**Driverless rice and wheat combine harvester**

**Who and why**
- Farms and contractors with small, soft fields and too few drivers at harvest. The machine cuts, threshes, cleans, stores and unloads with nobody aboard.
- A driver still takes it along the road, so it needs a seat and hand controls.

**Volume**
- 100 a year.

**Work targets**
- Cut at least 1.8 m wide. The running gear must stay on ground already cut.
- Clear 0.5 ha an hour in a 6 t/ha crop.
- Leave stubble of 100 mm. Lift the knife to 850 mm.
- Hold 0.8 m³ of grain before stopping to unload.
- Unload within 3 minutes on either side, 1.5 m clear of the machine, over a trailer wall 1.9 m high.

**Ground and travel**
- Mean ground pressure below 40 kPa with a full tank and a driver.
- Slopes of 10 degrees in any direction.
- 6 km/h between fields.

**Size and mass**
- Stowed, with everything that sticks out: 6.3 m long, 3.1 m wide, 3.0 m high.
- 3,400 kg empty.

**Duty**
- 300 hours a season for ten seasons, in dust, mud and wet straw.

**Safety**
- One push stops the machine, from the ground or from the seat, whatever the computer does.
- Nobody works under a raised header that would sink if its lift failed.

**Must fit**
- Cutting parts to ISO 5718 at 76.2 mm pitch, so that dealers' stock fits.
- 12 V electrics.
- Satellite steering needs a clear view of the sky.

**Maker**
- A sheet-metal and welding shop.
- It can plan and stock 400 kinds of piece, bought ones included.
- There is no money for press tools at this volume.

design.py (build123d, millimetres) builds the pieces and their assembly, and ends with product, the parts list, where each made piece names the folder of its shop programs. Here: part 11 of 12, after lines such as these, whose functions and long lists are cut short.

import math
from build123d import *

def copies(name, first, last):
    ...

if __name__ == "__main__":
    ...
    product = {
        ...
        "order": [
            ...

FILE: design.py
            {"group": "left roller 6", "steps": [
                {"put": ["Track roller-6"]}, {"put": ["Roller bearing outer-11", "Roller bearing inner-11"], "from": [1, 0, 0], "travel": 50},
                {"put": ["Roller bearing outer-12", "Roller bearing inner-12"], "from": [-1, 0, 0], "travel": 50},
                {"put": ["Mud seal-6"], "from": [-1, 0, 0], "travel": 30},
            ]},
            {"put": ["@left roller 6"], "from": [1, 0, 0], "travel": 130},
            {"group": "left roller 7", "steps": [
                {"put": ["Track roller-7"]}, {"put": ["Roller bearing outer-13", "Roller bearing inner-13"], "from": [1, 0, 0], "travel": 50},
                {"put": ["Roller bearing outer-14", "Roller bearing inner-14"], "from": [-1, 0, 0], "travel": 50},
                {"put": ["Mud seal-7"], "from": [-1, 0, 0], "travel": 30},
            ]},
            {"put": ["@left roller 7"], "from": [1, 0, 0], "travel": 130},
            {"group": "left roller 8", "steps": [
                {"put": ["Track roller-8"]}, {"put": ["Roller bearing outer-15", "Roller bearing inner-15"], "from": [1, 0, 0], "travel": 50},
                {"put": ["Roller bearing outer-16", "Roller bearing inner-16"], "from": [-1, 0, 0], "travel": 50},
                {"put": ["Mud seal-8"], "from": [-1, 0, 0], "travel": 30},
            ]},
            {"put": ["@left roller 8"], "from": [1, 0, 0], "travel": 130},
            {"group": "right roller 1", "steps": [
                {"put": ["Track roller-9"]}, {"put": ["Roller bearing outer-17", "Roller bearing inner-17"], "from": [-1, 0, 0], "travel": 50},
                {"put": ["Roller bearing outer-18", "Roller bearing inner-18"], "from": [1, 0, 0], "travel": 50},
                {"put": ["Mud seal-9"], "from": [1, 0, 0], "travel": 30},
            ]},
            {"put": ["@right roller 1"], "from": [-1, 0, 0], "travel": 130},
            {"group": "right roller 2", "steps": [
                {"put": ["Track roller-10"]}, {"put": ["Roller bearing outer-19", "Roller bearing inner-19"], "from": [-1, 0, 0], "travel": 50},
                {"put": ["Roller bearing outer-20", "Roller bearing inner-20"], "from": [1, 0, 0], "travel": 50},
                {"put": ["Mud seal-10"], "from": [1, 0, 0], "travel": 30},
            ]},
            {"put": ["@right roller 2"], "from": [-1, 0, 0], "travel": 130},
            {"group": "right roller 3", "steps": [
                {"put": ["Track roller-11"]}, {"put": ["Roller bearing outer-21", "Roller bearing inner-21"], "from": [-1, 0, 0], "travel": 50},
                {"put": ["Roller bearing outer-22", "Roller bearing inner-22"], "from": [1, 0, 0], "travel": 50},
                {"put": ["Mud seal-11"], "from": [1, 0, 0], "travel": 30},
            ]},
            {"put": ["@right roller 3"], "from": [-1, 0, 0], "travel": 130},
            {"group": "right roller 4", "steps": [
                {"put": ["Track roller-12"]}, {"put": ["Roller bearing outer-23", "Roller bearing inner-23"], "from": [-1, 0, 0], "travel": 50},
                {"put": ["Roller bearing outer-24", "Roller bearing inner-24"], "from": [1, 0, 0], "travel": 50},
                {"put": ["Mud seal-12"], "from": [1, 0, 0], "travel": 30},
            ]},
            {"put": ["@right roller 4"], "from": [-1, 0, 0], "travel": 130},
            {"group": "right roller 5", "steps": [
                {"put": ["Track roller-13"]}, {"put": ["Roller bearing outer-25", "Roller bearing inner-25"], "from": [-1, 0, 0], "travel": 50},
                {"put": ["Roller bearing outer-26", "Roller bearing inner-26"], "from": [1, 0, 0], "travel": 50},
                {"put": ["Mud seal-13"], "from": [1, 0, 0], "travel": 30},
            ]},
            {"put": ["@right roller 5"], "from": [-1, 0, 0], "travel": 130},
            {"group": "right roller 6", "steps": [
                {"put": ["Track roller-14"]}, {"put": ["Roller bearing outer-27", "Roller bearing inner-27"], "from": [-1, 0, 0], "travel": 50},
                {"put": ["Roller bearing outer-28", "Roller bearing inner-28"], "from": [1, 0, 0], "travel": 50},
                {"put": ["Mud seal-14"], "from": [1, 0, 0], "travel": 30},
            ]},
            {"put": ["@right roller 6"], "from": [-1, 0, 0], "travel": 130},
            {"group": "right roller 7", "steps": [
                {"put": ["Track roller-15"]}, {"put": ["Roller bearing outer-29", "Roller bearing inner-29"], "from": [-1, 0, 0], "travel": 50},
                {"put": ["Roller bearing outer-30", "Roller bearing inner-30"], "from": [1, 0, 0], "travel": 50},
                {"put": ["Mud seal-15"], "from": [1, 0, 0], "travel": 30},
            ]},
            {"put": ["@right roller 7"], "from": [-1, 0, 0], "travel": 130},
            {"group": "right roller 8", "steps": [
                {"put": ["Track roller-16"]}, {"put": ["Roller bearing outer-31", "Roller bearing inner-31"], "from": [-1, 0, 0], "travel": 50},
                {"put": ["Roller bearing outer-32", "Roller bearing inner-32"], "from": [1, 0, 0], "travel": 50},
                {"put": ["Mud seal-16"], "from": [1, 0, 0], "travel": 30},
            ]},
            {"put": ["@right roller 8"], "from": [-1, 0, 0], "travel": 130},
            {"group": "left idler", "steps": [
                {"put": ["Track idler-1"]}, {"put": ["Idler bearing outer-1", "Idler bearing inner-1"], "from": [1, 0, 0], "travel": 40},
                {"put": ["Idler bearing outer-2", "Idler bearing inner-2"], "from": [-1, 0, 0], "travel": 40},
                {"put": ["Idler seal-1"], "from": [-1, 0, 0], "travel": 20},
            ]},
            {"put": ["@left idler"], "from": [1, 0, 0], "travel": 120},

            {"group": "right idler", "steps": [
                {"put": ["Track idler-2"]}, {"put": ["Idler bearing outer-3", "Idler bearing inner-3"], "from": [-1, 0, 0], "travel": 40},
                {"put": ["Idler bearing outer-4", "Idler bearing inner-4"], "from": [1, 0, 0], "travel": 40}, {"put": ["Idler seal-2"], "from": [1, 0, 0], "travel": 20},
            ]},
            {"put": ["@right idler"], "from": [-1, 0, 0], "travel": 120}, {"put": copies("Axle circlip", 1, 8), "from": [1, 0, 0], "travel": 30},
            {"put": copies("Axle circlip", 9, 16), "from": [-1, 0, 0], "travel": 30}, {"put": copies("Hub cap", 1, 8), "from": [1, 0, 0], "travel": 30},
            {"put": copies("Hub cap", 9, 16), "from": [-1, 0, 0], "travel": 30}, {"put": ["Idler circlip-1"], "from": [1, 0, 0], "travel": 30},
            {"put": ["Idler circlip-2"], "from": [-1, 0, 0], "travel": 30}, {"put": ["Idler cap-1"], "from": [1, 0, 0], "travel": 20},
            {"put": ["Idler cap-2"], "from": [-1, 0, 0], "travel": 20}, {"put": copies("Track guide", 1, 4), "from": [0, 0, -1], "travel": 50},
            {"put": copies("Bolt M8x20", 1, 8), "from": [0, 0, -1], "travel": 70}, {"put": ["Drive sprocket-1"], "from": [1, 0, 0], "travel": 50},
            {"put": ["Drive sprocket-2"], "from": [-1, 0, 0], "travel": 50}, {"put": copies("Bolt M12x40", 9, 14), "from": [1, 0, 0], "travel": 60},
            {"put": copies("Bolt M12x40", 15, 20), "from": [-1, 0, 0], "travel": 60}, {"put": ["Rubber track-1"], "in_place": "wound"},
            {"put": ["Rubber track-2"], "in_place": "wound"}, {"put": ["Engine-1", "Crankshaft-1"], "from": [0, 0, 1], "travel": 340},
            {"put": ["Bolt M12x25-1"], "path": [[0, 0, 40], [0, -120, 0]]}, {"put": ["Bolt M12x25-2"], "from": [0, 0, 1], "travel": 700},
            {"put": ["Bolt M12x25-3"], "path": [[0, 0, 40], [0, -120, 0]]}, {"put": ["Bolt M12x25-4"], "path": [[0, 0, 40], [-460, 0, 0]]},
            {"put": ["Radiator-1"], "from": [-1, 0, 0], "travel": 150}, {"put": ["Bolt M8x20-9"], "path": [[0, 0, 31], [25, 0, 0], [0, -250, 0]]},
            {"put": ["Bolt M8x20-10"], "path": [[0, 0, 31], [25, 0, 0], [0, 250, 0]]}, {"put": ["Battery-1"], "from": [0, 0, 1], "travel": 20},
            {"put": ["Hydraulic unit-1"], "from": [0, 0, 1], "travel": 140}, {"put": ["Main fuse-1"], "from": [0, 0, 1], "travel": 20},
            {"put": copies("Bolt M8x20", 11, 18), "from": [0, 0, 1], "travel": 310}, {"put": ["Travel pulley-1"], "from": [1, 0, 0], "travel": 770},
            {"put": ["Set screw-1"], "from": [0, 0, 1], "travel": 170}, {"put": ["Heavy bearing housing-3", "Heavy bearing ring-3"], "from": [1, 0, 0], "travel": 60},
            {"put": ["Bolt M12x25-83", "Bolt M12x25-84"], "from": [1, 0, 0], "travel": 60}, {"put": ["Travel pulley-2"], "from": [0, 0, 1], "travel": 200},
            {"put": ["Engine main pulley-1"], "from": [0, 0, 1], "travel": 200}, {"put": ["Drive shaft-1"], "from": [1, 0, 0], "travel": 440},
            {"put": ["Set screw-45"], "from": [0, 0, 1], "travel": 230}, {"put": ["Ring screw-32"], "from": [0, 0, 1], "travel": 100},
            {"put": ["Set screw-2"], "from": [0, 0, 1], "travel": 80}, {"put": ["Set screw-3"], "from": [0, 0, -1], "travel": 60},
            {"put": ["Belt tensioner-1", "Belt idler-1"], "from": [1, 0, 0], "travel": 930},
            {"put": ["Bolt M8x20-19", "Bolt M8x20-20"], "from": [1, 0, 0], "travel": 940}, {"put": ["Fuel tank-1"], "from": [0, 0, 1], "travel": 20},
            {"put": copies("Bolt M8x20", 21, 24), "from": [0, 0, 1], "travel": 30},
            {"group": "thresher", "steps": [
                {"group": "thresher body", "steps": [
                    {"put": ["Right thresher wall-1"]}, {"put": copies("Clinch nut M6", 1, 12), "from": [1, 0, 0], "travel": 20},
                    {"put": copies("Clinch nut M6", 13, 21), "from": [0, 0, -1], "travel": 1040},
                    {"put": ["Clinch nut M8-38", "Clinch nut M8-39"], "from": [0, 0, -1], "travel": 1040},
                    {"put": ["Thresher front wall-1"], "from": [0, 0, 1], "travel": 1030}, {"put": ["Thresher rear wall-1"], "from": [0, 0, 1], "travel": 380},
                    {"put": ["Inlet ramp-1"], "path": [[0, 0, 150], [0, 150, 0], [0, 0, 570]]}, {"put": ["Fan scroll-1"], "from": [1, 0, 0], "travel": 700},
                    {"put": ["Grain trough-1"], "from": [1, 0, 0], "travel": 20}, {"put": ["Tailings trough-1"], "from": [1, 0, 0], "travel": 700},
                    {"put": ["Chopper floor-1"], "from": [0, 0, 1], "travel": 1010}, {"put": ["Chopper comb-1"], "from": [1, 0, 0], "travel": 700},
                    {"group": "left wall", "steps": [
                        {"put": ["Left thresher wall-1"]}, {"put": copies("Clinch nut M6", 22, 25), "from": [-1, 0, 0], "travel": 20},
                        {"put": copies("Clinch nut M6", 26, 37), "from": [0, 0, -1], "travel": 1040},
                    ]},
                    {"put": ["@left wall"], "from": [1, 0, 0], "travel": 20}, {"put": ["Inlet bulkhead-1"], "from": [0, 0, 1], "travel": 510},
                    {"put": ["Sieve flashing-1"], "from": [-1, 0, 0], "travel": 40}, {"put": ["Sieve flashing-2"], "from": [1, 0, 0], "travel": 40},
                    {"put": ["Concave hoop-6"], "from": [0, 0, 1], "travel": 480}, {"put": ["Inlet cheek-1"], "from": [0, 0, 1], "travel": 690},
                    {"put": ["Inlet cheek-2"], "from": [0, 0, 1], "travel": 690}, {"put": ["Heavy pad-1"], "from": [0, 0, 1], "travel": 270},
                    {"put": ["Pivot cheek-1", "Pivot cheek-2"], "from": [0, 0, 1], "travel": 740}, {"put": ["Pivot tie-1"], "from": [0, -1, 0], "travel": 270},
                    {"put": copies("Foot pad", 1, 6), "from": [1, 0, 0], "travel": 180},
                    {"put": [*copies("Short pillar", 2, 7), "Long pillar-12", "Long pillar-13"], "from": [1, 0, 0], "travel": 160},
                    {"put": ["Foot pad-7"], "from": [-1, 0, 0], "travel": 180}, {"put": ["Foot pad-8"], "from": [-1, 0, 0], "travel": 170},
                    {"put": ["Heavy pad-2", *copies("Bearing pad", 1, 3)], "from": [1, 0, 0], "travel": 180},
                    {"put": ["Heavy pad-3", *copies("Bearing pad", 4, 6)], "from": [-1, 0, 0], "travel": 180},
                    {"put": ["Bearing pad-7", "Bearing pad-8"], "from": [1, 0, 0], "travel": 180}, {"put": ["Bearing pad-9"], "from": [0, 1, 0], "travel": 10},
                    {"put": ["Frame post-5", "Frame post-6"], "from": [1, 0, 0], "travel": 180}, {"put": ["Cover rail-1"], "from": [0, 0, 1], "travel": 70},
                    {"put": copies("Thread boss M8", 23, 33), "from": [1, 0, 0], "travel": 30},
                    {"put": ["Hood pillar-1", "Hood pillar-2"], "from": [1, 0, 0], "travel": 180},
                    {"put": ["Long pillar-1", "Long pillar-2"], "from": [-1, 0, 0], "travel": 180},
                ]},
                {"put": ["@thresher body"]},
                {"group": "fan", "steps": [
                    {"put": ["Cross shaft-1"]}, {"put": copies("Fan star", 1, 3), "from": [1, 0, 0], "travel": 860},
                    {"put": copies("Fan blade", 1, 4), "from": [1, 0, 0], "travel": 590},
                ]},
                {"put": ["@fan"], "from": [1, 0, 0], "travel": 930}, {"put": ["Fan bridge-1"], "from": [1, 0, 0], "travel": 270},
                {"put": ["Fan bridge-2"], "from": [-1, 0, 0], "travel": 180}, {"put": copies("Bolt M6x20", 1, 4), "from": [1, 0, 0], "travel": 180},
                {"put": copies("Bolt M6x20", 5, 8), "from": [-1, 0, 0], "travel": 180},
                {"put": ["Bearing housing-1", "Bearing ring-1"], "from": [1, 0, 0], "travel": 250},
                {"put": ["Bolt M12x25-5", "Bolt M12x25-6"], "from": [1, 0, 0], "travel": 180}, {"put": ["Ring screw-1"], "path": [[0, 0, 9], [130, 0, 0]]},
                {"put": ["Bearing housing-2", "Bearing ring-2"], "from": [-1, 0, 0], "travel": 160},
                {"put": ["Bolt M12x25-7", "Bolt M12x25-8"], "from": [-1, 0, 0], "travel": 180}, {"put": ["Ring screw-2"], "path": [[0, 0, 9], [-130, 0, 0]]},
                {"group": "grain auger", "steps": [
                    {"put": ["Screw shaft-1"]}, {"put": ["Cross auger flighting-1"], "from": [1, 0, 0], "travel": 1120},
                ]},
                {"put": ["@grain auger"], "from": [-1, 0, 0], "travel": 1120}, {"put": ["Bearing housing-3", "Bearing ring-3"], "from": [1, 0, 0], "travel": 250},
                {"put": ["Bolt M12x25-9", "Bolt M12x25-10"], "from": [1, 0, 0], "travel": 180}, {"put": ["Ring screw-3"], "path": [[0, 0, 9], [130, 0, 0]]},
                {"group": "tailings auger", "steps": [
                    {"put": ["Screw shaft-2"]}, {"put": ["Cross auger flighting-2"], "from": [1, 0, 0], "travel": 1120},
                ]},
                {"put": ["@tailings auger"], "from": [-1, 0, 0], "travel": 1120}, {"put": ["Bearing housing-4", "Bearing ring-4"], "from": [1, 0, 0], "travel": 250},
                {"put": ["Bolt M12x25-11", "Bolt M12x25-12"], "from": [1, 0, 0], "travel": 180}, {"put": ["Ring screw-4"], "path": [[0, 0, 9], [130, 0, 0]]},
                {"group": "sieve box", "steps": [
                    {"put": ["Upper sieve-1"]}, {"put": ["Sieve side-1", "Sieve side-2"], "from": [0, 0, 1], "travel": 290},
                    {"put": ["Lower sieve-1"], "from": [0, 1, 0], "travel": 1170}, {"put": ["Sieve yoke-1", "Sieve yoke-2"], "from": [0, 1, 0], "travel": 230},
                    {"put": ["Sieve guide-1"], "from": [0, -1, 0], "travel": 200}, {"put": ["Sieve guide-2"], "from": [0, 0, 1], "travel": 120},
                    {"put": ["Sieve guide-3"], "from": [0, -1, 0], "travel": 200}, {"put": ["Sieve guide-4"], "from": [0, 0, 1], "travel": 120},
                    {"put": copies("Bolt M6x20", 9, 16), "from": [1, 0, 0], "travel": 30}, {"put": copies("Bolt M6x20", 17, 24), "from": [-1, 0, 0], "travel": 30},
                    {"group": "left eccentric", "steps": [
                        {"put": ["Sieve eccentric-1"]}, {"put": ["Sieve bearing inner-1", "Sieve bearing outer-1"], "from": [1, 0, 0], "travel": 30},
                    ]},
                    {"put": ["@left eccentric"], "path": [[-44, 0, 0], [0, -10, 0]]},
                    {"group": "right eccentric", "steps": [
                        {"put": ["Sieve eccentric-2"]}, {"put": ["Sieve bearing inner-2", "Sieve bearing outer-2"], "from": [-1, 0, 0], "travel": 30},
                    ]},
                    {"put": ["@right eccentric"], "path": [[44, 0, 0], [0, -10, 0]]},
                ]},
                {"put": ["@sieve box"], "from": [0, 1, 0], "travel": 290}, {"put": ["Sieve rod-1", "Sieve rod-2"], "from": [1, 0, 0], "travel": 870},
                {"put": ["Bolt M12x25-13"], "from": [1, 0, 0], "travel": 190}, {"put": ["Bolt M12x25-14"], "from": [-1, 0, 0], "travel": 190},
                {"put": ["Bolt M12x25-15"], "from": [1, 0, 0], "travel": 190}, {"put": ["Bolt M12x25-16"], "from": [-1, 0, 0], "travel": 190},
                {"put": ["Shaker shaft-1"], "from": [1, 0, 0], "travel": 930},
                {"group": "straw chute", "steps": [
                    {"put": ["Straw chute-1"]}, {"put": ["Clinch nut M6-166", "Clinch nut M6-167"], "from": [-1, 0, 0], "travel": 20},
                    {"put": ["Clinch nut M6-168", "Clinch nut M6-169"], "from": [1, 0, 0], "travel": 20},
                ]},
                {"put": ["@straw chute"], "path": [[0, 70, 52], [0, 420, 0]]}, {"put": ["Bolt M6x12-213", "Bolt M6x12-214"], "from": [1, 0, 0], "travel": 30},
                {"put": ["Bolt M6x12-215", "Bolt M6x12-216"], "from": [-1, 0, 0], "travel": 30}, {"put": ["Set screw-4"], "path": [[0, 0, 145], [0, 180, 0]]},
                {"put": ["Set screw-5"], "path": [[0, 0, 145], [0, 180, 0]]}, {"put": ["Bearing housing-5", "Bearing ring-5"], "from": [1, 0, 0], "travel": 160},
                {"put": ["Bolt M12x25-17", "Bolt M12x25-18"], "from": [1, 0, 0], "travel": 180}, {"put": ["Ring screw-5"], "path": [[0, 0, 9], [130, 0, 0]]},
                {"put": ["Bearing housing-6", "Bearing ring-6"], "from": [-1, 0, 0], "travel": 160},
                {"put": ["Bolt M12x25-19", "Bolt M12x25-20"], "from": [-1, 0, 0], "travel": 180}, {"put": ["Ring screw-6"], "path": [[0, 0, 9], [-130, 0, 0]]},
                {"group": "chopper", "steps": [
                    {"group": "chopper drum", "steps": [
                        {"put": ["Chopper tube-1"]}, {"put": ["Chopper disc-1", "Chopper disc-2"], "from": [1, 0, 0], "travel": 370},
                        {"put": ["Chopper disc-3"], "from": [-1, 0, 0], "travel": 220}, {"put": ["Chopper disc-4"], "from": [1, 0, 0], "travel": 220},
                        {"put": ["Chopper disc-5"], "from": [-1, 0, 0], "travel": 140}, {"put": ["Chopper disc-6"], "from": [1, 0, 0], "travel": 140},
                        {"put": ["Chopper disc-7"], "from": [-1, 0, 0], "travel": 70}, {"put": ["Chopper disc-8"], "from": [1, 0, 0], "travel": 70},
                        {"put": ["Hex hub-1"], "from": [1, 0, 0], "travel": 20}, {"put": ["Hex hub-2"], "from": [-1, 0, 0], "travel": 20},
                    ]},
                    {"put": ["@chopper drum"]}, {"put": ["Chopper knife-1"], "from": [0, -0.5, 0.866], "travel": 40},
                    {"put": ["Chopper knife-2"], "from": [0, -0.5, -0.866], "travel": 40}, {"put": ["Chopper knife-3"], "from": [0, 1, 0], "travel": 40},
                    {"put": ["Chopper knife-4"], "from": [0, -0.9397, 0.342], "travel": 40}, {"put": ["Chopper knife-5"], "from": [0, 0.1736, -0.9848], "travel": 40},
                    {"put": ["Chopper knife-6"], "from": [0, 0.766, 0.6428], "travel": 40}, {"put": ["Chopper knife-7"], "from": [0, 0.1736, 0.9848], "travel": 40},
                    {"put": ["Chopper knife-8"], "from": [0, -0.9397, -0.342], "travel": 40}, {"put": ["Chopper knife-9"], "from": [0, 0.766, -0.6428], "travel": 40},
                    {"put": ["Chopper knife-10"], "from": [0, -0.9397, -0.342], "travel": 40}, {"put": ["Chopper knife-11"], "from": [0, 0.766, -0.6428], "travel": 40},
                    {"put": ["Chopper knife-12"], "from": [0, 0.1736, 0.9848], "travel": 40}, {"put": ["Chopper knife-13"], "from": [0, 0.766, 0.6428], "travel": 40},
                    {"put": ["Chopper knife-14"], "from": [0, -0.9397, 0.342], "travel": 40}, {"put": ["Chopper knife-15"], "from": [0, 0.1736, -0.9848], "travel": 40},
                    {"put": ["Chopper knife-16"], "from": [0, -0.5, -0.866], "travel": 40}, {"put": ["Chopper knife-17"], "from": [0, 1, 0], "travel": 40},
                    {"put": ["Chopper knife-18"], "from": [0, -0.5, 0.866], "travel": 40}, {"put": ["Chopper knife-19"], "from": [0, 1, 0], "travel": 40},
                    {"put": ["Chopper knife-20"], "from": [0, -0.5, 0.866], "travel": 40}, {"put": ["Chopper knife-21"], "from": [0, -0.5, -0.866], "travel": 40},
                    {"put": ["Chopper knife-22"], "from": [0, 0.1736, -0.9848], "travel": 40}, {"put": ["Chopper knife-23"], "from": [0, 0.766, 0.6428], "travel": 40},
                    {"put": ["Chopper knife-24"], "from": [0, -0.9397, 0.342], "travel": 40}, {"put": ["Bolt M6x12-118"], "path": [[20, 0, 0], [0, 0, 10]]},
                    {"put": ["Bolt M6x12-119"], "path": [[20, 0, 0], [0, 0, 10]]}, {"put": ["Bolt M6x12-120"], "path": [[20, 0, 0], [0, -10, 0]]},
                    {"put": ["Bolt M6x12-121"], "path": [[20, 0, 0], [0, 0, 10]]}, {"put": ["Bolt M6x12-122"], "path": [[20, 0, 0], [0, 0, 10]]},
                    {"put": ["Bolt M6x12-123"], "path": [[20, 0, 0], [0, 0, 10]]}, {"put": ["Bolt M6x12-124"], "path": [[20, 0, 0], [0, 0, 10]]},
                    {"put": ["Bolt M6x12-125"], "path": [[20, 0, 0], [0, 0, 10]]}, {"put": ["Bolt M6x12-126"], "path": [[20, 0, 0], [0, -10, 0]]},
                    {"put": ["Bolt M6x12-127"], "path": [[20, 0, 0], [0, -10, 0]]}, {"put": ["Bolt M6x12-128"], "path": [[20, 0, 0], [0, 0, 10]]},
                    {"put": ["Bolt M6x12-129"], "path": [[20, 0, 0], [0, 0, 10]]}, {"put": ["Bolt M6x12-130"], "path": [[20, 0, 0], [0, 0, 10]]},
                    {"put": ["Bolt M6x12-131"], "path": [[20, 0, 0], [0, 0, 10]]}, {"put": ["Bolt M6x12-132"], "path": [[20, 0, 0], [0, -20, 0]]},
                    {"put": ["Bolt M6x12-133"], "path": [[20, 0, 0], [0, 0, 10]]}, {"put": ["Bolt M6x12-134"], "path": [[20, 0, 0], [0, 0, 10]]},
                    {"put": ["Bolt M6x12-135"], "path": [[20, 0, 0], [0, -10, 0]]}, {"put": ["Bolt M6x12-136"], "path": [[20, 0, 0], [0, -20, 0]]},
                    {"put": ["Bolt M6x12-137"], "path": [[20, 0, 0], [0, 0, 10]]}, {"put": ["Bolt M6x12-138"], "path": [[20, 0, 0], [0, 0, 10]]},
                    {"put": ["Bolt M6x12-139"], "path": [[20, 0, 0], [0, -10, 0]]}, {"put": ["Bolt M6x12-140"], "path": [[20, 0, 0], [0, 0, 10]]},
                    {"put": ["Bolt M6x12-141"], "path": [[20, 0, 0], [0, 0, 10]]}, {"put": ["Bolt M6x12-142"], "path": [[20, 0, 0], [0, 0, 10]]},
                    {"put": ["Bolt M6x12-143"], "path": [[20, 0, 0], [0, 0, 10]]}, {"put": ["Bolt M6x12-144"], "path": [[20, 0, 0], [0, 0, 10]]},
                    {"put": ["Bolt M6x12-145"], "path": [[20, 0, 0], [0, 0, 10]]}, {"put": ["Bolt M6x12-146"], "path": [[20, 0, 0], [0, -10, 0]]},
                    {"put": ["Bolt M6x12-147"], "path": [[20, 0, 0], [0, -10, 0]]}, {"put": ["Bolt M6x12-148"], "path": [[20, 0, 0], [0, -10, 0]]},
                    {"put": ["Bolt M6x12-149"], "path": [[20, 0, 0], [0, 0, 10]]}, {"put": ["Bolt M6x12-150"], "path": [[20, 0, 0], [0, 0, 10]]},
                    {"put": ["Bolt M6x12-151"], "path": [[20, 0, 0], [0, 0, 10]]}, {"put": ["Bolt M6x12-152"], "path": [[20, 0, 0], [0, 0, 10]]},
                    {"put": ["Bolt M6x12-153"], "path": [[20, 0, 0], [0, 0, 10]]}, {"put": ["Bolt M6x12-154"], "path": [[20, 0, 0], [0, 0, 10]]},
                    {"put": ["Bolt M6x12-155"], "path": [[20, 0, 0], [0, 0, 10]]}, {"put": ["Bolt M6x12-156"], "path": [[20, 0, 0], [0, 0, 10]]},
                    {"put": ["Bolt M6x12-157"], "path": [[20, 0, 0], [0, 0, 10]]}, {"put": ["Bolt M6x12-158"], "path": [[20, 0, 0], [0, -10, 0]]},
                    {"put": ["Bolt M6x12-159"], "path": [[20, 0, 0], [0, 0, 10]]}, {"put": ["Bolt M6x12-160"], "from": [1, 0, 0], "travel": 20},
                    {"put": ["Bolt M6x12-161"], "from": [1, 0, 0], "travel": 20}, {"put": ["Bolt M6x12-162"], "from": [1, 0, 0], "travel": 20},
                    {"put": ["Bolt M6x12-163"], "from": [1, 0, 0], "travel": 20}, {"put": ["Bolt M6x12-164"], "from": [1, 0, 0], "travel": 20},
                    {"put": ["Bolt M6x12-165"], "from": [1, 0, 0], "travel": 70},
                ]},
                {"put": ["@chopper"], "from": [0, 0, 1], "travel": 150},
                {"group": "chopper cowl", "steps": [
                    {"put": ["Straw chute-2"]}, {"put": ["Clinch nut M6-170", "Clinch nut M6-171"], "from": [-1, 0, 0], "travel": 20},
                    {"put": ["Clinch nut M6-172", "Clinch nut M6-173"], "from": [1, 0, 0], "travel": 20},
                ]},
                {"put": ["@chopper cowl"], "path": [[0, 0, 400]]}, {"put": ["Bolt M6x12-217", "Bolt M6x12-218"], "from": [1, 0, 0], "travel": 30},
                {"put": ["Bolt M6x12-219", "Bolt M6x12-220"], "from": [-1, 0, 0], "travel": 30}, {"put": ["Cross shaft-2"], "from": [1, 0, 0], "travel": 930},
                {"put": ["Set screw-6", "Set screw-7"], "from": [0, 0, 1], "travel": 30},
                {"put": ["Bearing housing-7", "Bearing ring-7"], "from": [1, 0, 0], "travel": 210},
                {"put": ["Bolt M12x25-21", "Bolt M12x25-22"], "from": [1, 0, 0], "travel": 180}, {"put": ["Ring screw-7"], "from": [0, 0, 1], "travel": 870},
                {"put": ["Bearing housing-8", "Bearing ring-8"], "from": [-1, 0, 0], "travel": 160},
                {"put": ["Bolt M12x25-23", "Bolt M12x25-24"], "from": [-1, 0, 0], "travel": 180}, {"put": ["Ring screw-8"], "from": [0, 0, 1], "travel": 870},
                {"group": "concave", "steps": [
                    {"put": ["Concave hoop-1"]}, {"put": copies("Concave bar", 1, 31), "from": [0, 1, 0], "travel": 60},
                    {"put": copies("Concave hoop", 2, 5), "from": [0, 1, 0], "travel": 1030}, {"put": copies("Concave wire", 1, 48), "from": [0, 0, -1], "travel": 340},
                    {"put": ["Concave lip-1"], "from": [-1, 0, 0], "travel": 60}, {"put": ["Clinch nut M8-23"], "path": [[-10, 0, 0], [0, 0, 40]]},
                    {"put": ["Clinch nut M8-24"], "path": [[-10, 0, 0], [0, 0, 40]]}, {"put": ["Clinch nut M8-25"], "path": [[-10, 0, 0], [0, 0, 40]]},
                    {"put": ["Clinch nut M8-26"], "path": [[-10, 0, 0], [0, 0, 40]]}, {"put": ["Clinch nut M8-27"], "path": [[-10, 0, 0], [0, 0, 40]]},
                    {"put": ["Clinch nut M8-28"], "path": [[10, 0, 0], [0, 0, 40]]}, {"put": ["Clinch nut M8-29"], "path": [[10, 0, 0], [0, 0, 40]]},
                    {"put": ["Clinch nut M8-30"], "path": [[10, 0, 0], [0, 0, 40]]}, {"put": ["Clinch nut M8-31"], "path": [[10, 0, 0], [0, 0, 40]]},
                    {"put": ["Clinch nut M8-32"], "path": [[10, 0, 0], [0, 0, 40]]},
                ]},
                {"put": ["@concave"], "from": [0, 0, 1], "travel": 500}, {"put": copies("Bolt M8x20", 25, 29), "from": [1, 0, 0], "travel": 190},
                {"put": copies("Bolt M8x20", 30, 34), "from": [-1, 0, 0], "travel": 190},
                {"put": ["Rotor gearbox-1", "Rotor gearbox input-1", "Rotor gearbox output-1"], "from": [0, -1, 0], "travel": 20},
                {"put": copies("Bolt M12x25", 25, 28), "from": [0, -1, 0], "travel": 210},
                {"group": "rotor", "steps": [
                    {"put": ["Rotor disc-1"]}, {"put": ["Rotor tube-1"], "from": [0, 1, 0], "travel": 10}, {"put": ["Rotor disc-2"], "from": [0, 1, 0], "travel": 10},
                    {"put": ["Rotor tube-2"], "from": [0, 1, 0], "travel": 10}, {"put": ["Rotor disc-3"], "from": [0, 1, 0], "travel": 10},
                    {"put": copies("Toothed bar", 1, 6), "from": [0, 1, 0], "travel": 1470}, {"put": ["Inlet drum-1"], "from": [0, -1, 0], "travel": 10},
                    {"put": ["Inlet flight-1"], "from": [0, 0, 1], "travel": 170}, {"put": ["Inlet flight-2"], "from": [0, -1, 0], "travel": 270},
                    {"put": ["Inlet disc-1"], "from": [0, 0, 1], "travel": 330}, {"put": ["Hex hub-3"], "from": [0, -1, 0], "travel": 10},
                    {"put": ["Hex hub-4"], "from": [0, 1, 0], "travel": 10},
                ]},
                {"put": ["@rotor"], "from": [0, 0, 1], "travel": 350}, {"put": ["Rotor shaft-1"], "from": [0, 1, 0], "travel": 1950},
                {"put": ["Set screw-8", "Set screw-9"], "from": [0, 0, 1], "travel": 30},
                {"put": ["Bearing housing-9", "Bearing ring-9"], "from": [0, 1, 0], "travel": 60},
                {"put": ["Bolt M12x25-29", "Bolt M12x25-30"], "from": [0, 1, 0], "travel": 60}, {"put": ["Ring screw-9"], "from": [0, 0, 1], "travel": 20},
                {"put": ["Countershaft-1"], "from": [1, 0, 0], "travel": 1080},
                {"put": ["Heavy bearing housing-1", "Heavy bearing ring-1"], "from": [1, 0, 0], "travel": 250},
                {"put": ["Bolt M12x25-31", "Bolt M12x25-32"], "from": [1, 0, 0], "travel": 180}, {"put": ["Ring screw-10"], "path": [[0, 0, 9], [130, 0, 0]]},
                {"put": ["Heavy bearing housing-2", "Heavy bearing ring-2"], "from": [-1, 0, 0], "travel": 210},
                {"put": ["Bolt M12x25-33", "Bolt M12x25-34"], "from": [-1, 0, 0], "travel": 180}, {"put": ["Ring screw-11"], "path": [[0, 0, 9], [-130, 0, 0]]},
                {"group": "grain elevator trunk", "steps": [
                    {"put": ["Grain elevator trunk-1"]}, {"put": ["Clinch nut M6-150", "Clinch nut M6-151"], "path": [[0, -8, 0], [-70, 0, 0]]},
                    {"put": copies("Clinch nut M6", 126, 129), "from": [-1, 0, 0], "travel": 130}, {"put": ["Clinch nut M6-38"], "path": [[0, -8, 0], [-90, 0, 0]]},
                    {"put": ["Clinch nut M6-182", "Clinch nut M6-183"], "path": [[0, -8, 0], [-90, 0, 0]]},
                    {"put": ["Clinch nut M6-184", "Clinch nut M6-185"], "path": [[0, 8, 0], [-90, 0, 0]]},
                    {"put": ["Clinch nut M6-39"], "path": [[0, -8, 0], [-90, 0, 0]]}, {"put": ["Clinch nut M6-40"], "path": [[0, -8, 0], [-90, 0, 0]]},
                    {"put": ["Clinch nut M6-41"], "path": [[0, 8, 0], [-90, 0, 0]]}, {"put": ["Clinch nut M6-42"], "path": [[0, 8, 0], [-90, 0, 0]]},
                    {"put": ["Clinch nut M6-43"], "path": [[0, 8, 0], [-90, 0, 0]]}, {"put": ["Auger sleeve-1"], "from": [0, 0, 1], "travel": 1480},
                    {"put": ["Sleeve flange-1"], "from": [0, 0, 1], "travel": 180}, {"put": ["Elevator divider-1"], "from": [-1, 0, 0], "travel": 130},
                    {"put": ["Elevator divider-2"], "from": [-1, 0, 0], "travel": 130}, {"put": ["Elevator divider-3"], "from": [-1, 0, 0], "travel": 130},
                    {"put": ["Elevator hood-1"], "from": [-1, 0, 0], "travel": 120}, {"put": ["Post foot-1"], "from": [1, 0, 0], "travel": 10},
                    {"put": ["Post foot-2"], "from": [1, 0, 0], "travel": 10}, {"put": ["Tension lug-3"], "from": [1, 0, 0], "travel": 10},
                    {"put": ["Take up plate-1"], "from": [1, 0, 0], "travel": 10}, {"put": copies("Bolt M6x20", 25, 28), "from": [1, 0, 0], "travel": 30},
                    {"put": ["Bolt M12x100-9"], "path": [[0, 0, -113], [10, 0, 0]]},
                ]},
                {"put": ["@grain elevator trunk"], "from": [-1, 0, 0], "travel": 370}, {"put": ["Bolt M6x12-1"], "path": [[-22, 0, 0], [0, -1020, 0]]},
                {"put": ["Bolt M6x12-2"], "path": [[-82, 0, 0], [0, -1060, 0]]}, {"put": ["Bolt M6x12-3"], "path": [[-82, 0, 0], [0, 1230, 0]]},
                {"put": ["Bolt M6x12-4"], "path": [[-82, 0, 0], [0, 0, -80]]}, {"put": ["Bolt M8x20-35", "Bolt M8x20-36"], "path": [[0, 0, 30], [0, -10, 0]]},
                {"put": ["Bearing housing-10", "Bearing ring-10"], "from": [1, 0, 0], "travel": 10},
                {"put": ["Bolt M12x25-35", "Bolt M12x25-36"], "from": [1, 0, 0], "travel": 60}, {"put": ["Short shaft-1"], "from": [1, 0, 0], "travel": 240},
                {"put": ["Sprocket 13-1"], "from": [-1, 0, 0], "travel": 160}, {"put": ["Ring screw-12"], "from": [0, 0, 1], "travel": 20},
                {"put": ["Set screw-10"], "path": [[0, 0, 610], [-90, 0, 0]]}, {"put": ["Sprocket 13-2"], "from": [-1, 0, 0], "travel": 150},
                {"put": ["Set screw-11"], "path": [[0, 0, 19], [0, -130, 0]]}, {"put": ["Grain paddle chain-1"], "in_place": "wound"},
                {"put": ["Boot door-1"], "from": [0, 1, 0], "travel": 30}, {"put": ["Bolt M6x12-166", "Bolt M6x12-167"], "from": [0, 1, 0], "travel": 30},
                {"group": "grain head cover", "steps": [
                    {"put": ["Grain head cover-1"]}, {"put": copies("Clinch nut M6", 130, 133), "from": [1, 0, 0], "travel": 130},
                    {"put": ["Head roof-1"], "from": [0, 0, 1], "travel": 120}, {"put": ["Head front-1"], "from": [0, 0, 1], "travel": 230},
                    {"put": ["Grain chute-1"], "from": [-0.8192, 0, -0.5736], "travel": 10}, {"put": ["Tension lug-4"], "from": [-1, 0, 0], "travel": 10},
                    {"put": ["Take up plate-2"], "from": [-1, 0, 0], "travel": 10}, {"put": copies("Bolt M6x20", 29, 32), "from": [-1, 0, 0], "travel": 30},
                    {"put": ["Bolt M12x100-10"], "path": [[0, 0, -113], [-10, 0, 0]]},
                ]},
                {"put": ["@grain head cover"], "from": [-1, 0, 0], "travel": 190},
                {"group": "grain elevator cover", "steps": [
                    {"put": ["Grain elevator cover-1"]}, {"put": ["Bearing pad-10"], "from": [-1, 0, 0], "travel": 10},
                ]},
                {"put": ["@grain elevator cover"], "from": [-1, 0, 0], "travel": 100}, {"put": ["Bolt M6x12-221", "Bolt M6x12-222"], "from": [0, 1, 0], "travel": 30},
                {"put": ["Bolt M6x12-223", "Bolt M6x12-224"], "from": [0, -1, 0], "travel": 30}, {"put": copies("Bolt M6x12", 5, 7), "from": [0, 1, 0], "travel": 30},
                {"put": copies("Bolt M6x12", 8, 10), "from": [0, -1, 0], "travel": 30},
                {"put": ["Bearing housing-11", "Bearing ring-11"], "from": [-1, 0, 0], "travel": 60},
                {"put": ["Bolt M12x25-37", "Bolt M12x25-38"], "from": [-1, 0, 0], "travel": 60}, {"put": ["Ring screw-13"], "path": [[0, 0, 9], [-10, 0, 0]]},
                {"put": ["Bearing housing-12", "Bearing ring-12"], "from": [-1, 0, 0], "travel": 50},
                {"put": ["Bolt M12x25-39", "Bolt M12x25-40"], "from": [-1, 0, 0], "travel": 60}, {"put": ["Ring screw-14"], "from": [0, 0, 1], "travel": 20},
                {"group": "tailings elevator trunk", "steps": [
                    {"put": ["Tailings elevator trunk-1"]}, {"put": ["Clinch nut M6-152", "Clinch nut M6-153"], "path": [[0, -8, 0], [-70, 0, 0]]},
                    {"put": copies("Clinch nut M6", 134, 137), "from": [-1, 0, 0], "travel": 130}, {"put": ["Clinch nut M6-44"], "path": [[0, -8, 0], [-90, 0, 0]]},
                    {"put": ["Clinch nut M6-45"], "path": [[0, -8, 0], [-90, 0, 0]]}, {"put": ["Clinch nut M6-46"], "path": [[0, -8, 0], [-90, 0, 0]]},
                    {"put": ["Clinch nut M6-47"], "path": [[0, 8, 0], [-90, 0, 0]]}, {"put": ["Clinch nut M6-48"], "path": [[0, 8, 0], [-90, 0, 0]]},
                    {"put": ["Clinch nut M6-49"], "path": [[0, 8, 0], [-90, 0, 0]]}, {"put": ["Auger sleeve-2"], "from": [0, 0, 1], "travel": 1100},
                    {"put": ["Sleeve flange-2"], "from": [0, 0, 1], "travel": 180}, {"put": ["Elevator divider-4"], "from": [-1, 0, 0], "travel": 130},
                    {"put": ["Elevator divider-5"], "from": [-1, 0, 0], "travel": 130}, {"put": ["Elevator hood-2"], "from": [-1, 0, 0], "travel": 120},
                    {"put": ["Tension lug-5"], "from": [1, 0, 0], "travel": 10}, {"put": ["Take up plate-3"], "from": [1, 0, 0], "travel": 10},
                    {"put": copies("Bolt M6x20", 33, 36), "from": [1, 0, 0], "travel": 30}, {"put": ["Bolt M12x100-11"], "path": [[0, 0, -113], [10, 0, 0]]},
                ]},
                {"put": ["@tailings elevator trunk"], "from": [-1, 0, 0], "travel": 370}, {"put": ["Bolt M6x12-11"], "path": [[-82, 0, 0], [0, 0, -80]]},
                {"put": ["Bolt M6x12-12"], "path": [[-22, 0, 0], [0, 0, 420], [0, 850, 0]]}, {"put": ["Bolt M6x12-13"], "path": [[-82, 0, 0], [0, 730, 0]]},
                {"put": ["Bolt M6x12-14"], "path": [[-22, 0, 0], [0, 690, 0]]},
                {"put": ["Bearing housing-13", "Bearing ring-13"], "path": [[0, 0, 28], [123, 0, 0], [0, 850, 0]]},
                {"put": ["Bolt M12x25-41"], "path": [[40, 0, 0], [0, -1560, 0]]}, {"put": ["Bolt M12x25-42"], "path": [[40, 0, 0], [0, 730, 0]]},
                {"put": ["Short shaft-2"], "from": [-1, 0, 0], "travel": 180}, {"put": ["Sprocket 13-3"], "from": [-1, 0, 0], "travel": 160},
                {"put": ["Ring screw-15"], "path": [[0, 0, 9], [0, 780, 0]]}, {"put": ["Set screw-12"], "path": [[0, 0, 419], [-90, 0, 0]]},
                {"put": ["Sprocket 13-4"], "from": [-1, 0, 0], "travel": 150}, {"put": ["Set screw-13"], "path": [[0, 0, 39], [-90, 0, 0]]},
                {"put": ["Tailings paddle chain-1"], "in_place": "wound"}, {"put": ["Boot door-2"], "from": [0, 1, 0], "travel": 30},
                {"put": ["Bolt M6x12-168", "Bolt M6x12-169"], "from": [0, 1, 0], "travel": 30},
                {"group": "tailings elevator cover", "steps": [
                    {"put": ["Tailings elevator cover-1"]}, {"put": copies("Clinch nut M6", 138, 141), "from": [1, 0, 0], "travel": 130},
                    {"put": ["Bearing pad-11"], "from": [-1, 0, 0], "travel": 10}, {"put": ["Head roof-2"], "from": [0, 0, 1], "travel": 120},
                    {"put": ["Head front-2"], "from": [0, 0, 1], "travel": 230}, {"put": ["Tailings chute-1"], "from": [0.8192, 0, -0.5736], "travel": 20},
                    {"put": ["Tension lug-6"], "from": [-1, 0, 0], "travel": 10}, {"put": ["Take up plate-4"], "from": [-1, 0, 0], "travel": 10},
                    {"put": copies("Bolt M6x20", 37, 40), "from": [-1, 0, 0], "travel": 30}, {"put": ["Bolt M12x100-12"], "path": [[0, 0, -113], [-10, 0, 0]]},
                ]},
                {"put": ["@tailings elevator cover"], "from": [-1, 0, 0], "travel": 370}, {"put": copies("Bolt M6x12", 15, 17), "from": [0, 1, 0], "travel": 30},
                {"put": ["Bolt M6x12-18"], "path": [[0, -22, 0], [-10, 0, 0]]}, {"put": ["Bolt M6x12-19"], "path": [[0, -22, 0], [-10, 0, 0]]},
                {"put": ["Bolt M6x12-20"], "path": [[0, -22, 0], [-10, 0, 0]]}, {"put": ["Bearing housing-14", "Bearing ring-14"], "from": [-1, 0, 0], "travel": 60},
                {"put": ["Bolt M12x25-43", "Bolt M12x25-44"], "from": [-1, 0, 0], "travel": 60}, {"put": ["Ring screw-16"], "path": [[0, 0, 9], [-10, 0, 0]]},
                {"put": ["Bearing housing-15", "Bearing ring-15"], "from": [-1, 0, 0], "travel": 50},
                {"put": ["Bolt M12x25-45", "Bolt M12x25-46"], "from": [-1, 0, 0], "travel": 60}, {"put": ["Ring screw-17"], "from": [0, 0, 1], "travel": 20},
                {"put": ["Clutch actuator-1", "Clutch rod-1", "Clutch idler-1"], "from": [-1, 0, 0], "travel": 170},
                {"put": copies("Bolt M8x20", 37, 40), "from": [-1, 0, 0], "travel": 210}, {"put": ["Main pulley-1"], "from": [-1, 0, 0], "travel": 120},
                {"put": ["Set screw-14"], "path": [[0, 0, 19], [0, -150, 0]]},
                {"group": "feeder", "steps": [
                    {"group": "feeder housing", "steps": [
                        {"put": ["Feeder floor-1"]}, {"put": ["Feeder side-1", "Feeder side-2"], "from": [0, 0, 1], "travel": 460},
                        {"put": ["Clinch nut M6-146"], "path": [[6, 0, 0], [0, 0, 220]]}, {"put": ["Clinch nut M6-147"], "path": [[6, 0, 0], [0, 0, 240]]},
                        {"put": ["Clinch nut M6-148"], "path": [[6, 0, 0], [0, 0, 340]]}, {"put": ["Clinch nut M6-149"], "path": [[6, 0, 0], [0, 0, 370]]},
                        {"put": ["Clinch nut M6-142"], "path": [[-6, 0, 0], [0, 0, 340]]}, {"put": ["Clinch nut M6-143"], "path": [[-6, 0, 0], [0, 0, 370]]},
                        {"put": ["Clinch nut M6-144"], "path": [[-6, 0, 0], [0, 0, 220]]}, {"put": ["Clinch nut M6-145"], "path": [[-6, 0, 0], [0, 0, 240]]},
                        {"put": ["Clinch nut M6-50"], "path": [[-8, 0, 0], [0, 0, 90]]}, {"put": ["Clinch nut M6-51"], "path": [[-8, 0, 0], [0, 0, 10]]},
                        {"put": ["Clinch nut M6-52"], "path": [[-8, 0, 0], [0, 0, 10]]}, {"put": ["Clinch nut M6-53"], "path": [[8, 0, 0], [0, 0, 90]]},
                        {"put": ["Clinch nut M6-54"], "path": [[8, 0, 0], [0, 0, 10]]}, {"put": ["Clinch nut M6-55"], "path": [[8, 0, 0], [0, 0, 10]]},
                        {"put": ["Feeder flange-1"], "from": [0, -0.9414, -0.3373], "travel": 40}, {"put": ["Feeder cowl-1"], "from": [0, 0, 1], "travel": 120},
                        {"put": ["Ram beam-1"], "from": [1, 0, 0], "travel": 560}, {"put": ["Header ram lug-3", "Header ram lug-4"], "from": [1, 0, 0], "travel": 530},
                        {"put": ["Pivot bush-1"], "from": [1, 0, 0], "travel": 10}, {"put": ["Pivot bush-2"], "from": [-1, 0, 0], "travel": 10},
                        {"put": ["Feeder pillar-1", "Feeder pillar-2"], "from": [1, 0, 0], "travel": 10}, {"put": ["Tension lug-7"], "from": [1, 0, 0], "travel": 10},
                        {"put": ["Tension lug-8"], "from": [-1, 0, 0], "travel": 10}, {"put": ["Foot pad-10"], "from": [1, 0, 0], "travel": 20},
                        {"put": ["Short pillar-8", "Short pillar-9"], "from": [1, 0, 0], "travel": 20},
                    ]},
                    {"put": ["@feeder housing"]},
                    {"group": "feeder drum", "steps": [
                        {"put": ["Feeder drum-1"]}, {"put": ["Drum end-1"], "from": [0, 0, 1], "travel": 150}, {"put": ["Drum end-2"], "from": [1, 0, 0], "travel": 10},
                    ]},
                    {"put": ["@feeder drum"], "from": [0, 0, 1], "travel": 320}, {"put": ["Sprocket 27-1", "Sprocket 27-2"], "from": [0, 0, 1], "travel": 340},
                    {"put": ["Drum shaft-1"], "from": [1, 0, 0], "travel": 630}, {"put": ["Set screw-15", "Set screw-16"], "from": [0, 0, 1], "travel": 240},
                    {"put": ["Take up plate-5"], "from": [1, 0, 0], "travel": 60}, {"put": copies("Bolt M6x20", 41, 44), "from": [1, 0, 0], "travel": 70},
                    {"put": ["Bolt M12x100-13"], "path": [[0, 104.98, 41.8], [0, 0, 10]]},
                    {"put": ["Bearing housing-16", "Bearing ring-16"], "from": [1, 0, 0], "travel": 50},
                    {"put": ["Bolt M12x25-47", "Bolt M12x25-48"], "from": [1, 0, 0], "travel": 60}, {"put": ["Ring screw-18"], "from": [0, 0, 1], "travel": 20},
                    {"put": ["Take up plate-6"], "from": [-1, 0, 0], "travel": 60}, {"put": copies("Bolt M6x20", 45, 48), "from": [-1, 0, 0], "travel": 70},
                    {"put": ["Bolt M12x100-14"], "path": [[0, 104.98, 41.8], [0, 0, 10]]},
                    {"put": ["Bearing housing-17", "Bearing ring-17"], "from": [-1, 0, 0], "travel": 50},
                    {"put": ["Bolt M12x25-49", "Bolt M12x25-50"], "from": [-1, 0, 0], "travel": 60}, {"put": ["Ring screw-19"], "from": [0, 0, 1], "travel": 20},
                ]},
                {"put": ["@feeder"], "from": [0, -1, 0], "travel": 250}, {"put": ["Trunnion-1"], "path": [[98, 0, 0], [0, 0, -580]]},
                {"put": ["Trunnion-2"], "from": [-1, 0, 0], "travel": 250}, {"put": ["Sprocket 27-3", "Sprocket 27-4"], "from": [0, -1, 0], "travel": 10},
                {"put": ["Cross shaft-3"], "from": [-1, 0, 0], "travel": 1060}, {"put": ["Set screw-17", "Set screw-18"], "path": [[0, 0, 18], [0, -100, 0]]},
                {"put": ["Bearing housing-18", "Bearing ring-18"], "path": [[190, 0, 0], [0, -10, 0]]}, {"put": ["Bolt M12x40-21"], "from": [1, 0, 0], "travel": 180},
                {"put": ["Bolt M12x40-22"], "path": [[50, 0, 0], [0, 0, -520]]}, {"put": ["Ring screw-20"], "path": [[0, 0, 9], [0, -110, 0]]},
                {"put": ["Bearing housing-19", "Bearing ring-19"], "from": [-1, 0, 0], "travel": 150},
                {"put": ["Bolt M12x40-23", "Bolt M12x40-24"], "from": [-1, 0, 0], "travel": 180}, {"put": ["Ring screw-21"], "path": [[0, 0, 9], [-120, 0, 0]]},
            ]},
            {"put": ["@thresher"], "from": [0, 0, 1], "travel": 830}, {"put": ["Bolt M8x20-41"], "path": [[0, 0, 27], [-1020, 0, 0]]},
            {"put": ["Bolt M8x20-42"], "path": [[0, 0, 27], [-160, 0, 0]]}, {"put": ["Bolt M8x20-43"], "path": [[0, 0, 27], [-160, 0, 0]]},
            {"put": ["Bolt M8x20-44"], "path": [[0, 0, 27], [-160, 0, 0]]}, {"put": ["Bolt M8x20-45"], "path": [[0, 0, 27], [0, 300, 0]]},
            {"put": ["Bolt M8x20-46"], "path": [[0, 0, 27], [160, 0, 0]]}, {"put": ["Bolt M8x20-47"], "path": [[0, 0, 27], [160, 0, 0]]},
            {"put": ["Bolt M8x20-48"], "path": [[0, 0, 27], [160, 0, 0]]}, {"put": ["Bolt M8x20-49"], "path": [[0, 0, 27], [160, 0, 0]]},
            {"put": ["Bolt M8x20-50"], "path": [[0, 0, 27], [160, 0, 0]]}, {"put": ["Main belt-1"], "in_place": "wound"},
            {"put": ["Travel belt-1"], "in_place": "wound"}, {"put": ["Heavy bearing housing-4", "Heavy bearing ring-4"], "from": [1, 0, 0], "travel": 70},
            {"put": ["Bolt M12x25-85", "Bolt M12x25-86"], "from": [1, 0, 0], "travel": 70}, {"put": ["Ring screw-33"], "from": [0, 0, 1], "travel": 50},
            {"put": ["Slat chain-1"], "in_place": "wound"},
            {"group": "feeder lid", "steps": [
                {"put": ["Feeder lid-1"]}, {"put": copies("Clinch nut M6", 56, 62), "from": [0, 0.3281, -0.9447], "travel": 350},
            ]},
            {"put": ["@feeder lid"], "from": [0, 0, 1], "travel": 480}, {"put": copies("Bolt M6x12", 21, 23), "from": [1, 0, 0], "travel": 30},
            {"put": ["Bolt M6x12-24", "Bolt M6x12-25"], "from": [-1, 0, 0], "travel": 30}, {"put": ["Bolt M6x12-26"], "path": [[-22, 0, 0], [0, 0, 10]]},
            {"put": ["Feeder hatch-1"], "from": [0, 0, 1], "travel": 200}, {"put": copies("Bolt M6x12", 27, 30), "from": [0, -0.3281, 0.9447], "travel": 210},
            {"put": ["Header ram barrel-1", "Header ram rod-1"], "path": [[0, -60, -30], [0, -125, -100], [0, 0, -500]]},
            {"put": ["Header ram pin-1"], "path": [[-75, 0, 0], [0, 10, 0]]}, {"put": ["Header ram pin-2"], "path": [[-75, 0, 0], [0, 0, -250]]},
            {"put": ["Bolt M8x20-51"], "path": [[-27, 0, 0], [0, 10, 0]]}, {"put": ["Bolt M8x20-52"], "path": [[-27, 0, 0], [0, 0, -250]]},
            {"put": ["Sprocket 27-5"], "path": [[155, 0, 0], [0, -10, 0]]}, {"put": ["Set screw-19"], "path": [[0, 0, 19], [0, -110, 0]]},
            {"group": "header", "steps": [
                {"group": "header body", "steps": [
                    {"put": ["Header trough-1"]}, {"put": ["Header side-1", "Header side-2"], "from": [0, 0, 1], "travel": 630},
                    {"put": ["Clinch nut M6-63"], "path": [[-8, 0, 0], [0, 0, 10]]}, {"put": ["Clinch nut M6-64"], "path": [[-8, 0, 0], [0, 0, 10]]},
                    {"put": ["Clinch nut M6-65"], "path": [[-8, 0, 0], [0, 0, 10]]}, {"put": ["Clinch nut M6-66"], "path": [[8, 0, 0], [0, 0, 10]]},
                    {"put": ["Clinch nut M6-67"], "path": [[8, 0, 0], [0, 0, 10]]}, {"put": ["Clinch nut M6-68"], "path": [[8, 0, 0], [0, 0, 10]]},
                    {"put": ["Header beam-1"], "from": [0, 0, 1], "travel": 10}, {"put": ["Trough beam-1"], "from": [0, 1, 0], "travel": 590},
                    {"put": ["Cutter beam-1"], "from": [0, -1, 0], "travel": 330}, {"put": ["Header post-1", "Header post-2"], "from": [0, 0, 1], "travel": 390},
                    {"put": ["Reel tower-1", "Reel tower-2"], "from": [0, 0, 1], "travel": 130}, {"put": ["Bearing pad-12"], "from": [1, 0, 0], "travel": 10},
                    {"put": ["Bearing pad-13"], "from": [1, 0, 0], "travel": 10}, {"put": ["Bearing pad-14"], "from": [-1, 0, 0], "travel": 10},
                    {"put": ["Header rib-1"], "from": [0, 1, 0], "travel": 350},
                    {"group": "rear beam", "steps": [
                        {"put": ["Header rib-2"]}, {"put": ["Long shaft guard-1"], "from": [-1, 0, 0], "travel": 690},
                    ]},
                    {"put": ["@rear beam"], "from": [0, 1, 0], "travel": 490}, {"put": ["Short shaft guard-1"], "from": [0, 1, 0], "travel": 110},
                    {"put": ["Ram stud-1"], "from": [1, 0, 0], "travel": 20}, {"put": ["Ram stud-2"], "from": [-1, 0, 0], "travel": 20},
                    {"put": ["Side doubler-1"], "from": [1, 0, 0], "travel": 100}, {"put": ["Side doubler-2"], "from": [-1, 0, 0], "travel": 100},
                    {"put": ["Bearing pad-15"], "from": [0, -1, 0], "travel": 120},
                    {"put": ["Lever bracket-1"], "from": [0, 0, 1], "travel": 180}, {"put": ["Foot pad-9"], "from": [1, 0, 0], "travel": 20},
                    {"put": ["Short pillar-1"], "from": [1, 0, 0], "travel": 10}, {"put": ["Long pillar-3"], "from": [-1, 0, 0], "travel": 10},
                    {"put": copies("Long pillar", 8, 11), "from": [-1, 0, 0], "travel": 70}, {"put": ["Long pillar-4", "Long pillar-5"], "from": [1, 0, 0], "travel": 10},
                    {"put": ["Lamp bracket-1", "Lamp bracket-2"], "from": [0, 0, 1], "travel": 60}, {"put": ["Left mirror arm-1"], "from": [0, 0, 1], "travel": 60},
                ]},
                {"put": ["@header body"]}, {"put": [*copies("Knife guard", 1, 12), "End knife guard-1"], "from": [0, -1, 0], "travel": 70},
                {"put": copies("Bolt M8x20", 53, 79), "from": [0, 0, -1], "travel": 30},

                {"group": "header auger", "steps": [
                    {"group": "auger drum", "steps": [
                        {"put": ["Auger drum-1"]}, {"put": ["Long auger flight-1"], "from": [1, 0, 0], "travel": 1950},
                        {"put": ["Short auger flight-1"], "from": [1, 0, 0], "travel": 370},
                        {"group": "auger web", "steps": [
                            {"put": ["Auger carrier-5"]}, {"put": ["Hex hub-10"], "from": [1, 0, 0], "travel": 20},
                        ]},
                        {"put": ["@auger web"], "from": [1, 0, 0], "travel": 180}, {"put": ["Auger carrier-1"], "from": [1, 0, 0], "travel": 10},
                        {"put": ["Hex hub-5"], "from": [1, 0, 0], "travel": 10},
                    ]},
                    {"put": ["@auger drum"]},
                    {"group": "finger crank", "steps": [
                        {"group": "finger axle", "steps": [
                            {"put": ["Crank web-1"]}, {"put": ["Finger axle-1"], "from": [-1, 0, 0], "travel": 20},
                            {"put": ["Finger pin-1"], "from": [1, 0, 0], "travel": 20},
                        ]},
                        {"put": ["@finger axle"]}, {"put": ["Finger holder-1"], "from": [1, 0, 0], "travel": 460},
                        {"put": ["Finger holder-2"], "from": [1, 0, 0], "travel": 400}, {"put": ["Finger holder-3"], "from": [1, 0, 0], "travel": 350},
                        {"put": ["Finger holder-4"], "from": [1, 0, 0], "travel": 290}, {"put": ["Finger holder-5"], "from": [1, 0, 0], "travel": 240},
                        {"put": ["Finger holder-6"], "from": [1, 0, 0], "travel": 180}, {"put": ["Finger holder-7"], "from": [1, 0, 0], "travel": 120},
                        {"put": ["Finger holder-8"], "from": [1, 0, 0], "travel": 70},
                        {"group": "finger stub", "steps": [
                            {"put": ["Crank web-2"]}, {"put": ["Short shaft-5"], "from": [1, 0, 0], "travel": 20},
                        ]},
                        {"put": ["@finger stub"], "from": [1, 0, 0], "travel": 10}, {"put": ["Bolt M12x40-25"], "from": [1, 0, 0], "travel": 50},
                        {"group": "auger carrier 2", "steps": [
                            {"put": ["Auger carrier-3"]}, {"put": ["Bearing housing-28", "Bearing ring-28"], "from": [-1, 0, 0], "travel": 10},
                            {"put": ["Bolt M12x25-77", "Bolt M12x25-78"], "from": [-1, 0, 0], "travel": 60},
                        ]},
                        {"put": ["@auger carrier 2"], "from": [-1, 0, 0], "travel": 1160}, {"put": ["Ring screw-30"], "from": [0, 0, 1], "travel": 20},
                        {"group": "auger carrier 1", "steps": [
                            {"put": ["Auger carrier-2"]}, {"put": ["Bearing housing-21", "Bearing ring-21"], "from": [1, 0, 0], "travel": 10},
                            {"put": ["Bolt M12x25-75", "Bolt M12x25-76"], "from": [1, 0, 0], "travel": 60},
                        ]},
                        {"put": ["@auger carrier 1"], "from": [-1, 0, 0], "travel": 110}, {"put": ["Ring screw-23"], "from": [0, 0, 1], "travel": 20},
                        {"group": "auger carrier 3", "steps": [
                            {"put": ["Auger carrier-4"]}, {"put": ["Bearing housing-29", "Bearing ring-29"], "from": [1, 0, 0], "travel": 10},
                            {"put": ["Bolt M12x25-79", "Bolt M12x25-80"], "from": [1, 0, 0], "travel": 60},
                        ]},
                        {"put": ["@auger carrier 3"], "from": [1, 0, 0], "travel": 70}, {"put": ["Ring screw-31"], "from": [0, 0, 1], "travel": 20},
                    ]},
                    {"put": ["@finger crank"], "from": [-1, 0, 0], "travel": 1680}, {"put": ["Bolt M6x12-176"], "from": [0, 0.866, 0.5], "travel": 120},
                    {"put": ["Bolt M6x12-177"], "from": [0, -0.866, 0.5], "travel": 120}, {"put": ["Bolt M6x12-178"], "from": [0, 0, -1], "travel": 120},
                    {"put": ["Bolt M6x12-179"], "from": [0, -0.866, 0.5], "travel": 120}, {"put": ["Bolt M6x12-180"], "from": [0, 0.866, 0.5], "travel": 120},
                    {"put": ["Bolt M6x12-181"], "from": [0, 0, -1], "travel": 120}, {"put": ["Bolt M6x12-182"], "from": [0, 0.866, 0.5], "travel": 120},
                    {"put": ["Bolt M6x12-183"], "from": [0, -0.866, 0.5], "travel": 120}, {"put": ["Bolt M6x12-184"], "from": [0, 0, -1], "travel": 80},
                    {"put": ["Finger guide-1", "Finger guide-5"], "from": [0, 0.2588, 0.9659], "travel": 10},
                    {"put": ["Bolt M6x12-185", "Bolt M6x12-186", "Bolt M6x12-193", "Bolt M6x12-194"], "from": [0, 0.2588, 0.9659], "travel": 30},
                    {"put": ["Auger finger-1", "Auger finger-5"], "from": [0, 0.1981, 0.9802], "travel": 180},
                    {"put": ["Finger guide-2", "Finger guide-6"], "from": [0, -0.9659, 0.2588], "travel": 10},
                    {"put": ["Bolt M6x12-187", "Bolt M6x12-188", "Bolt M6x12-195", "Bolt M6x12-196"], "from": [0, -0.9659, 0.2588], "travel": 30},
                    {"put": ["Auger finger-2", "Auger finger-6"], "from": [0, -0.8599, 0.5105], "travel": 180},
                    {"put": ["Finger guide-3", "Finger guide-7"], "from": [0, -0.2588, -0.9659], "travel": 10},
                    {"put": ["Bolt M6x12-189", "Bolt M6x12-190", "Bolt M6x12-197", "Bolt M6x12-198"], "from": [0, -0.2588, -0.9659], "travel": 30},
                    {"put": ["Auger finger-3", "Auger finger-7"], "from": [0, -0.3693, -0.9293], "travel": 180},
                    {"put": ["Finger guide-4", "Finger guide-8"], "from": [0, 0.9659, -0.2588], "travel": 10},
                    {"put": ["Bolt M6x12-191", "Bolt M6x12-192", "Bolt M6x12-199", "Bolt M6x12-200"], "from": [0, 0.9659, -0.2588], "travel": 30},
                    {"put": ["Auger finger-4", "Auger finger-8"], "from": [0, 0.9983, 0.0577], "travel": 180},
                    {"group": "finger anchor", "steps": [
                        {"put": ["Auger carrier-6"]}, {"put": ["Hex hub-11"], "from": [1, 0, 0], "travel": 20},
                    ]},
                    {"put": ["@finger anchor"], "from": [-1, 0, 0], "travel": 50},
                ]},
                {"put": ["@header auger"], "path": [[0, -150, 0], [0, 0, 620]]}, {"put": ["Short shaft-3"], "from": [1, 0, 0], "travel": 2130},
                {"put": ["Set screw-20"], "from": [0, 0, 1], "travel": 330}, {"put": ["Bearing housing-20", "Bearing ring-20"], "from": [1, 0, 0], "travel": 90},
                {"put": ["Bolt M12x25-51", "Bolt M12x25-52"], "from": [1, 0, 0], "travel": 60}, {"put": ["Ring screw-22"], "from": [0, 0, 1], "travel": 20},
                {"put": ["Bolt M12x25-53", "Bolt M12x25-54"], "from": [-1, 0, 0], "travel": 60},
                {"put": ["Knife gearbox-1", "Knife gearbox input-1", "Knife gearbox output-1"], "from": [-1, 0, 0], "travel": 10},
                {"put": ["Bolt M12x25-55", "Bolt M12x25-56"], "from": [-1, 0, 0], "travel": 110}, {"put": ["Knife shaft-1"], "from": [0, -1, 0], "travel": 540},
                {"put": ["Bearing housing-22", "Bearing ring-22"], "from": [0, -1, 0], "travel": 90},
                {"put": ["Bolt M12x25-57", "Bolt M12x25-58"], "from": [0, -1, 0], "travel": 60}, {"put": ["Ring screw-24"], "from": [0, 0, 1], "travel": 220},
                {"group": "knife crank", "steps": [
                    {"put": ["Knife crank-1"]}, {"put": ["Hex hub-6"], "from": [0, 1, 0], "travel": 10},
                ]},
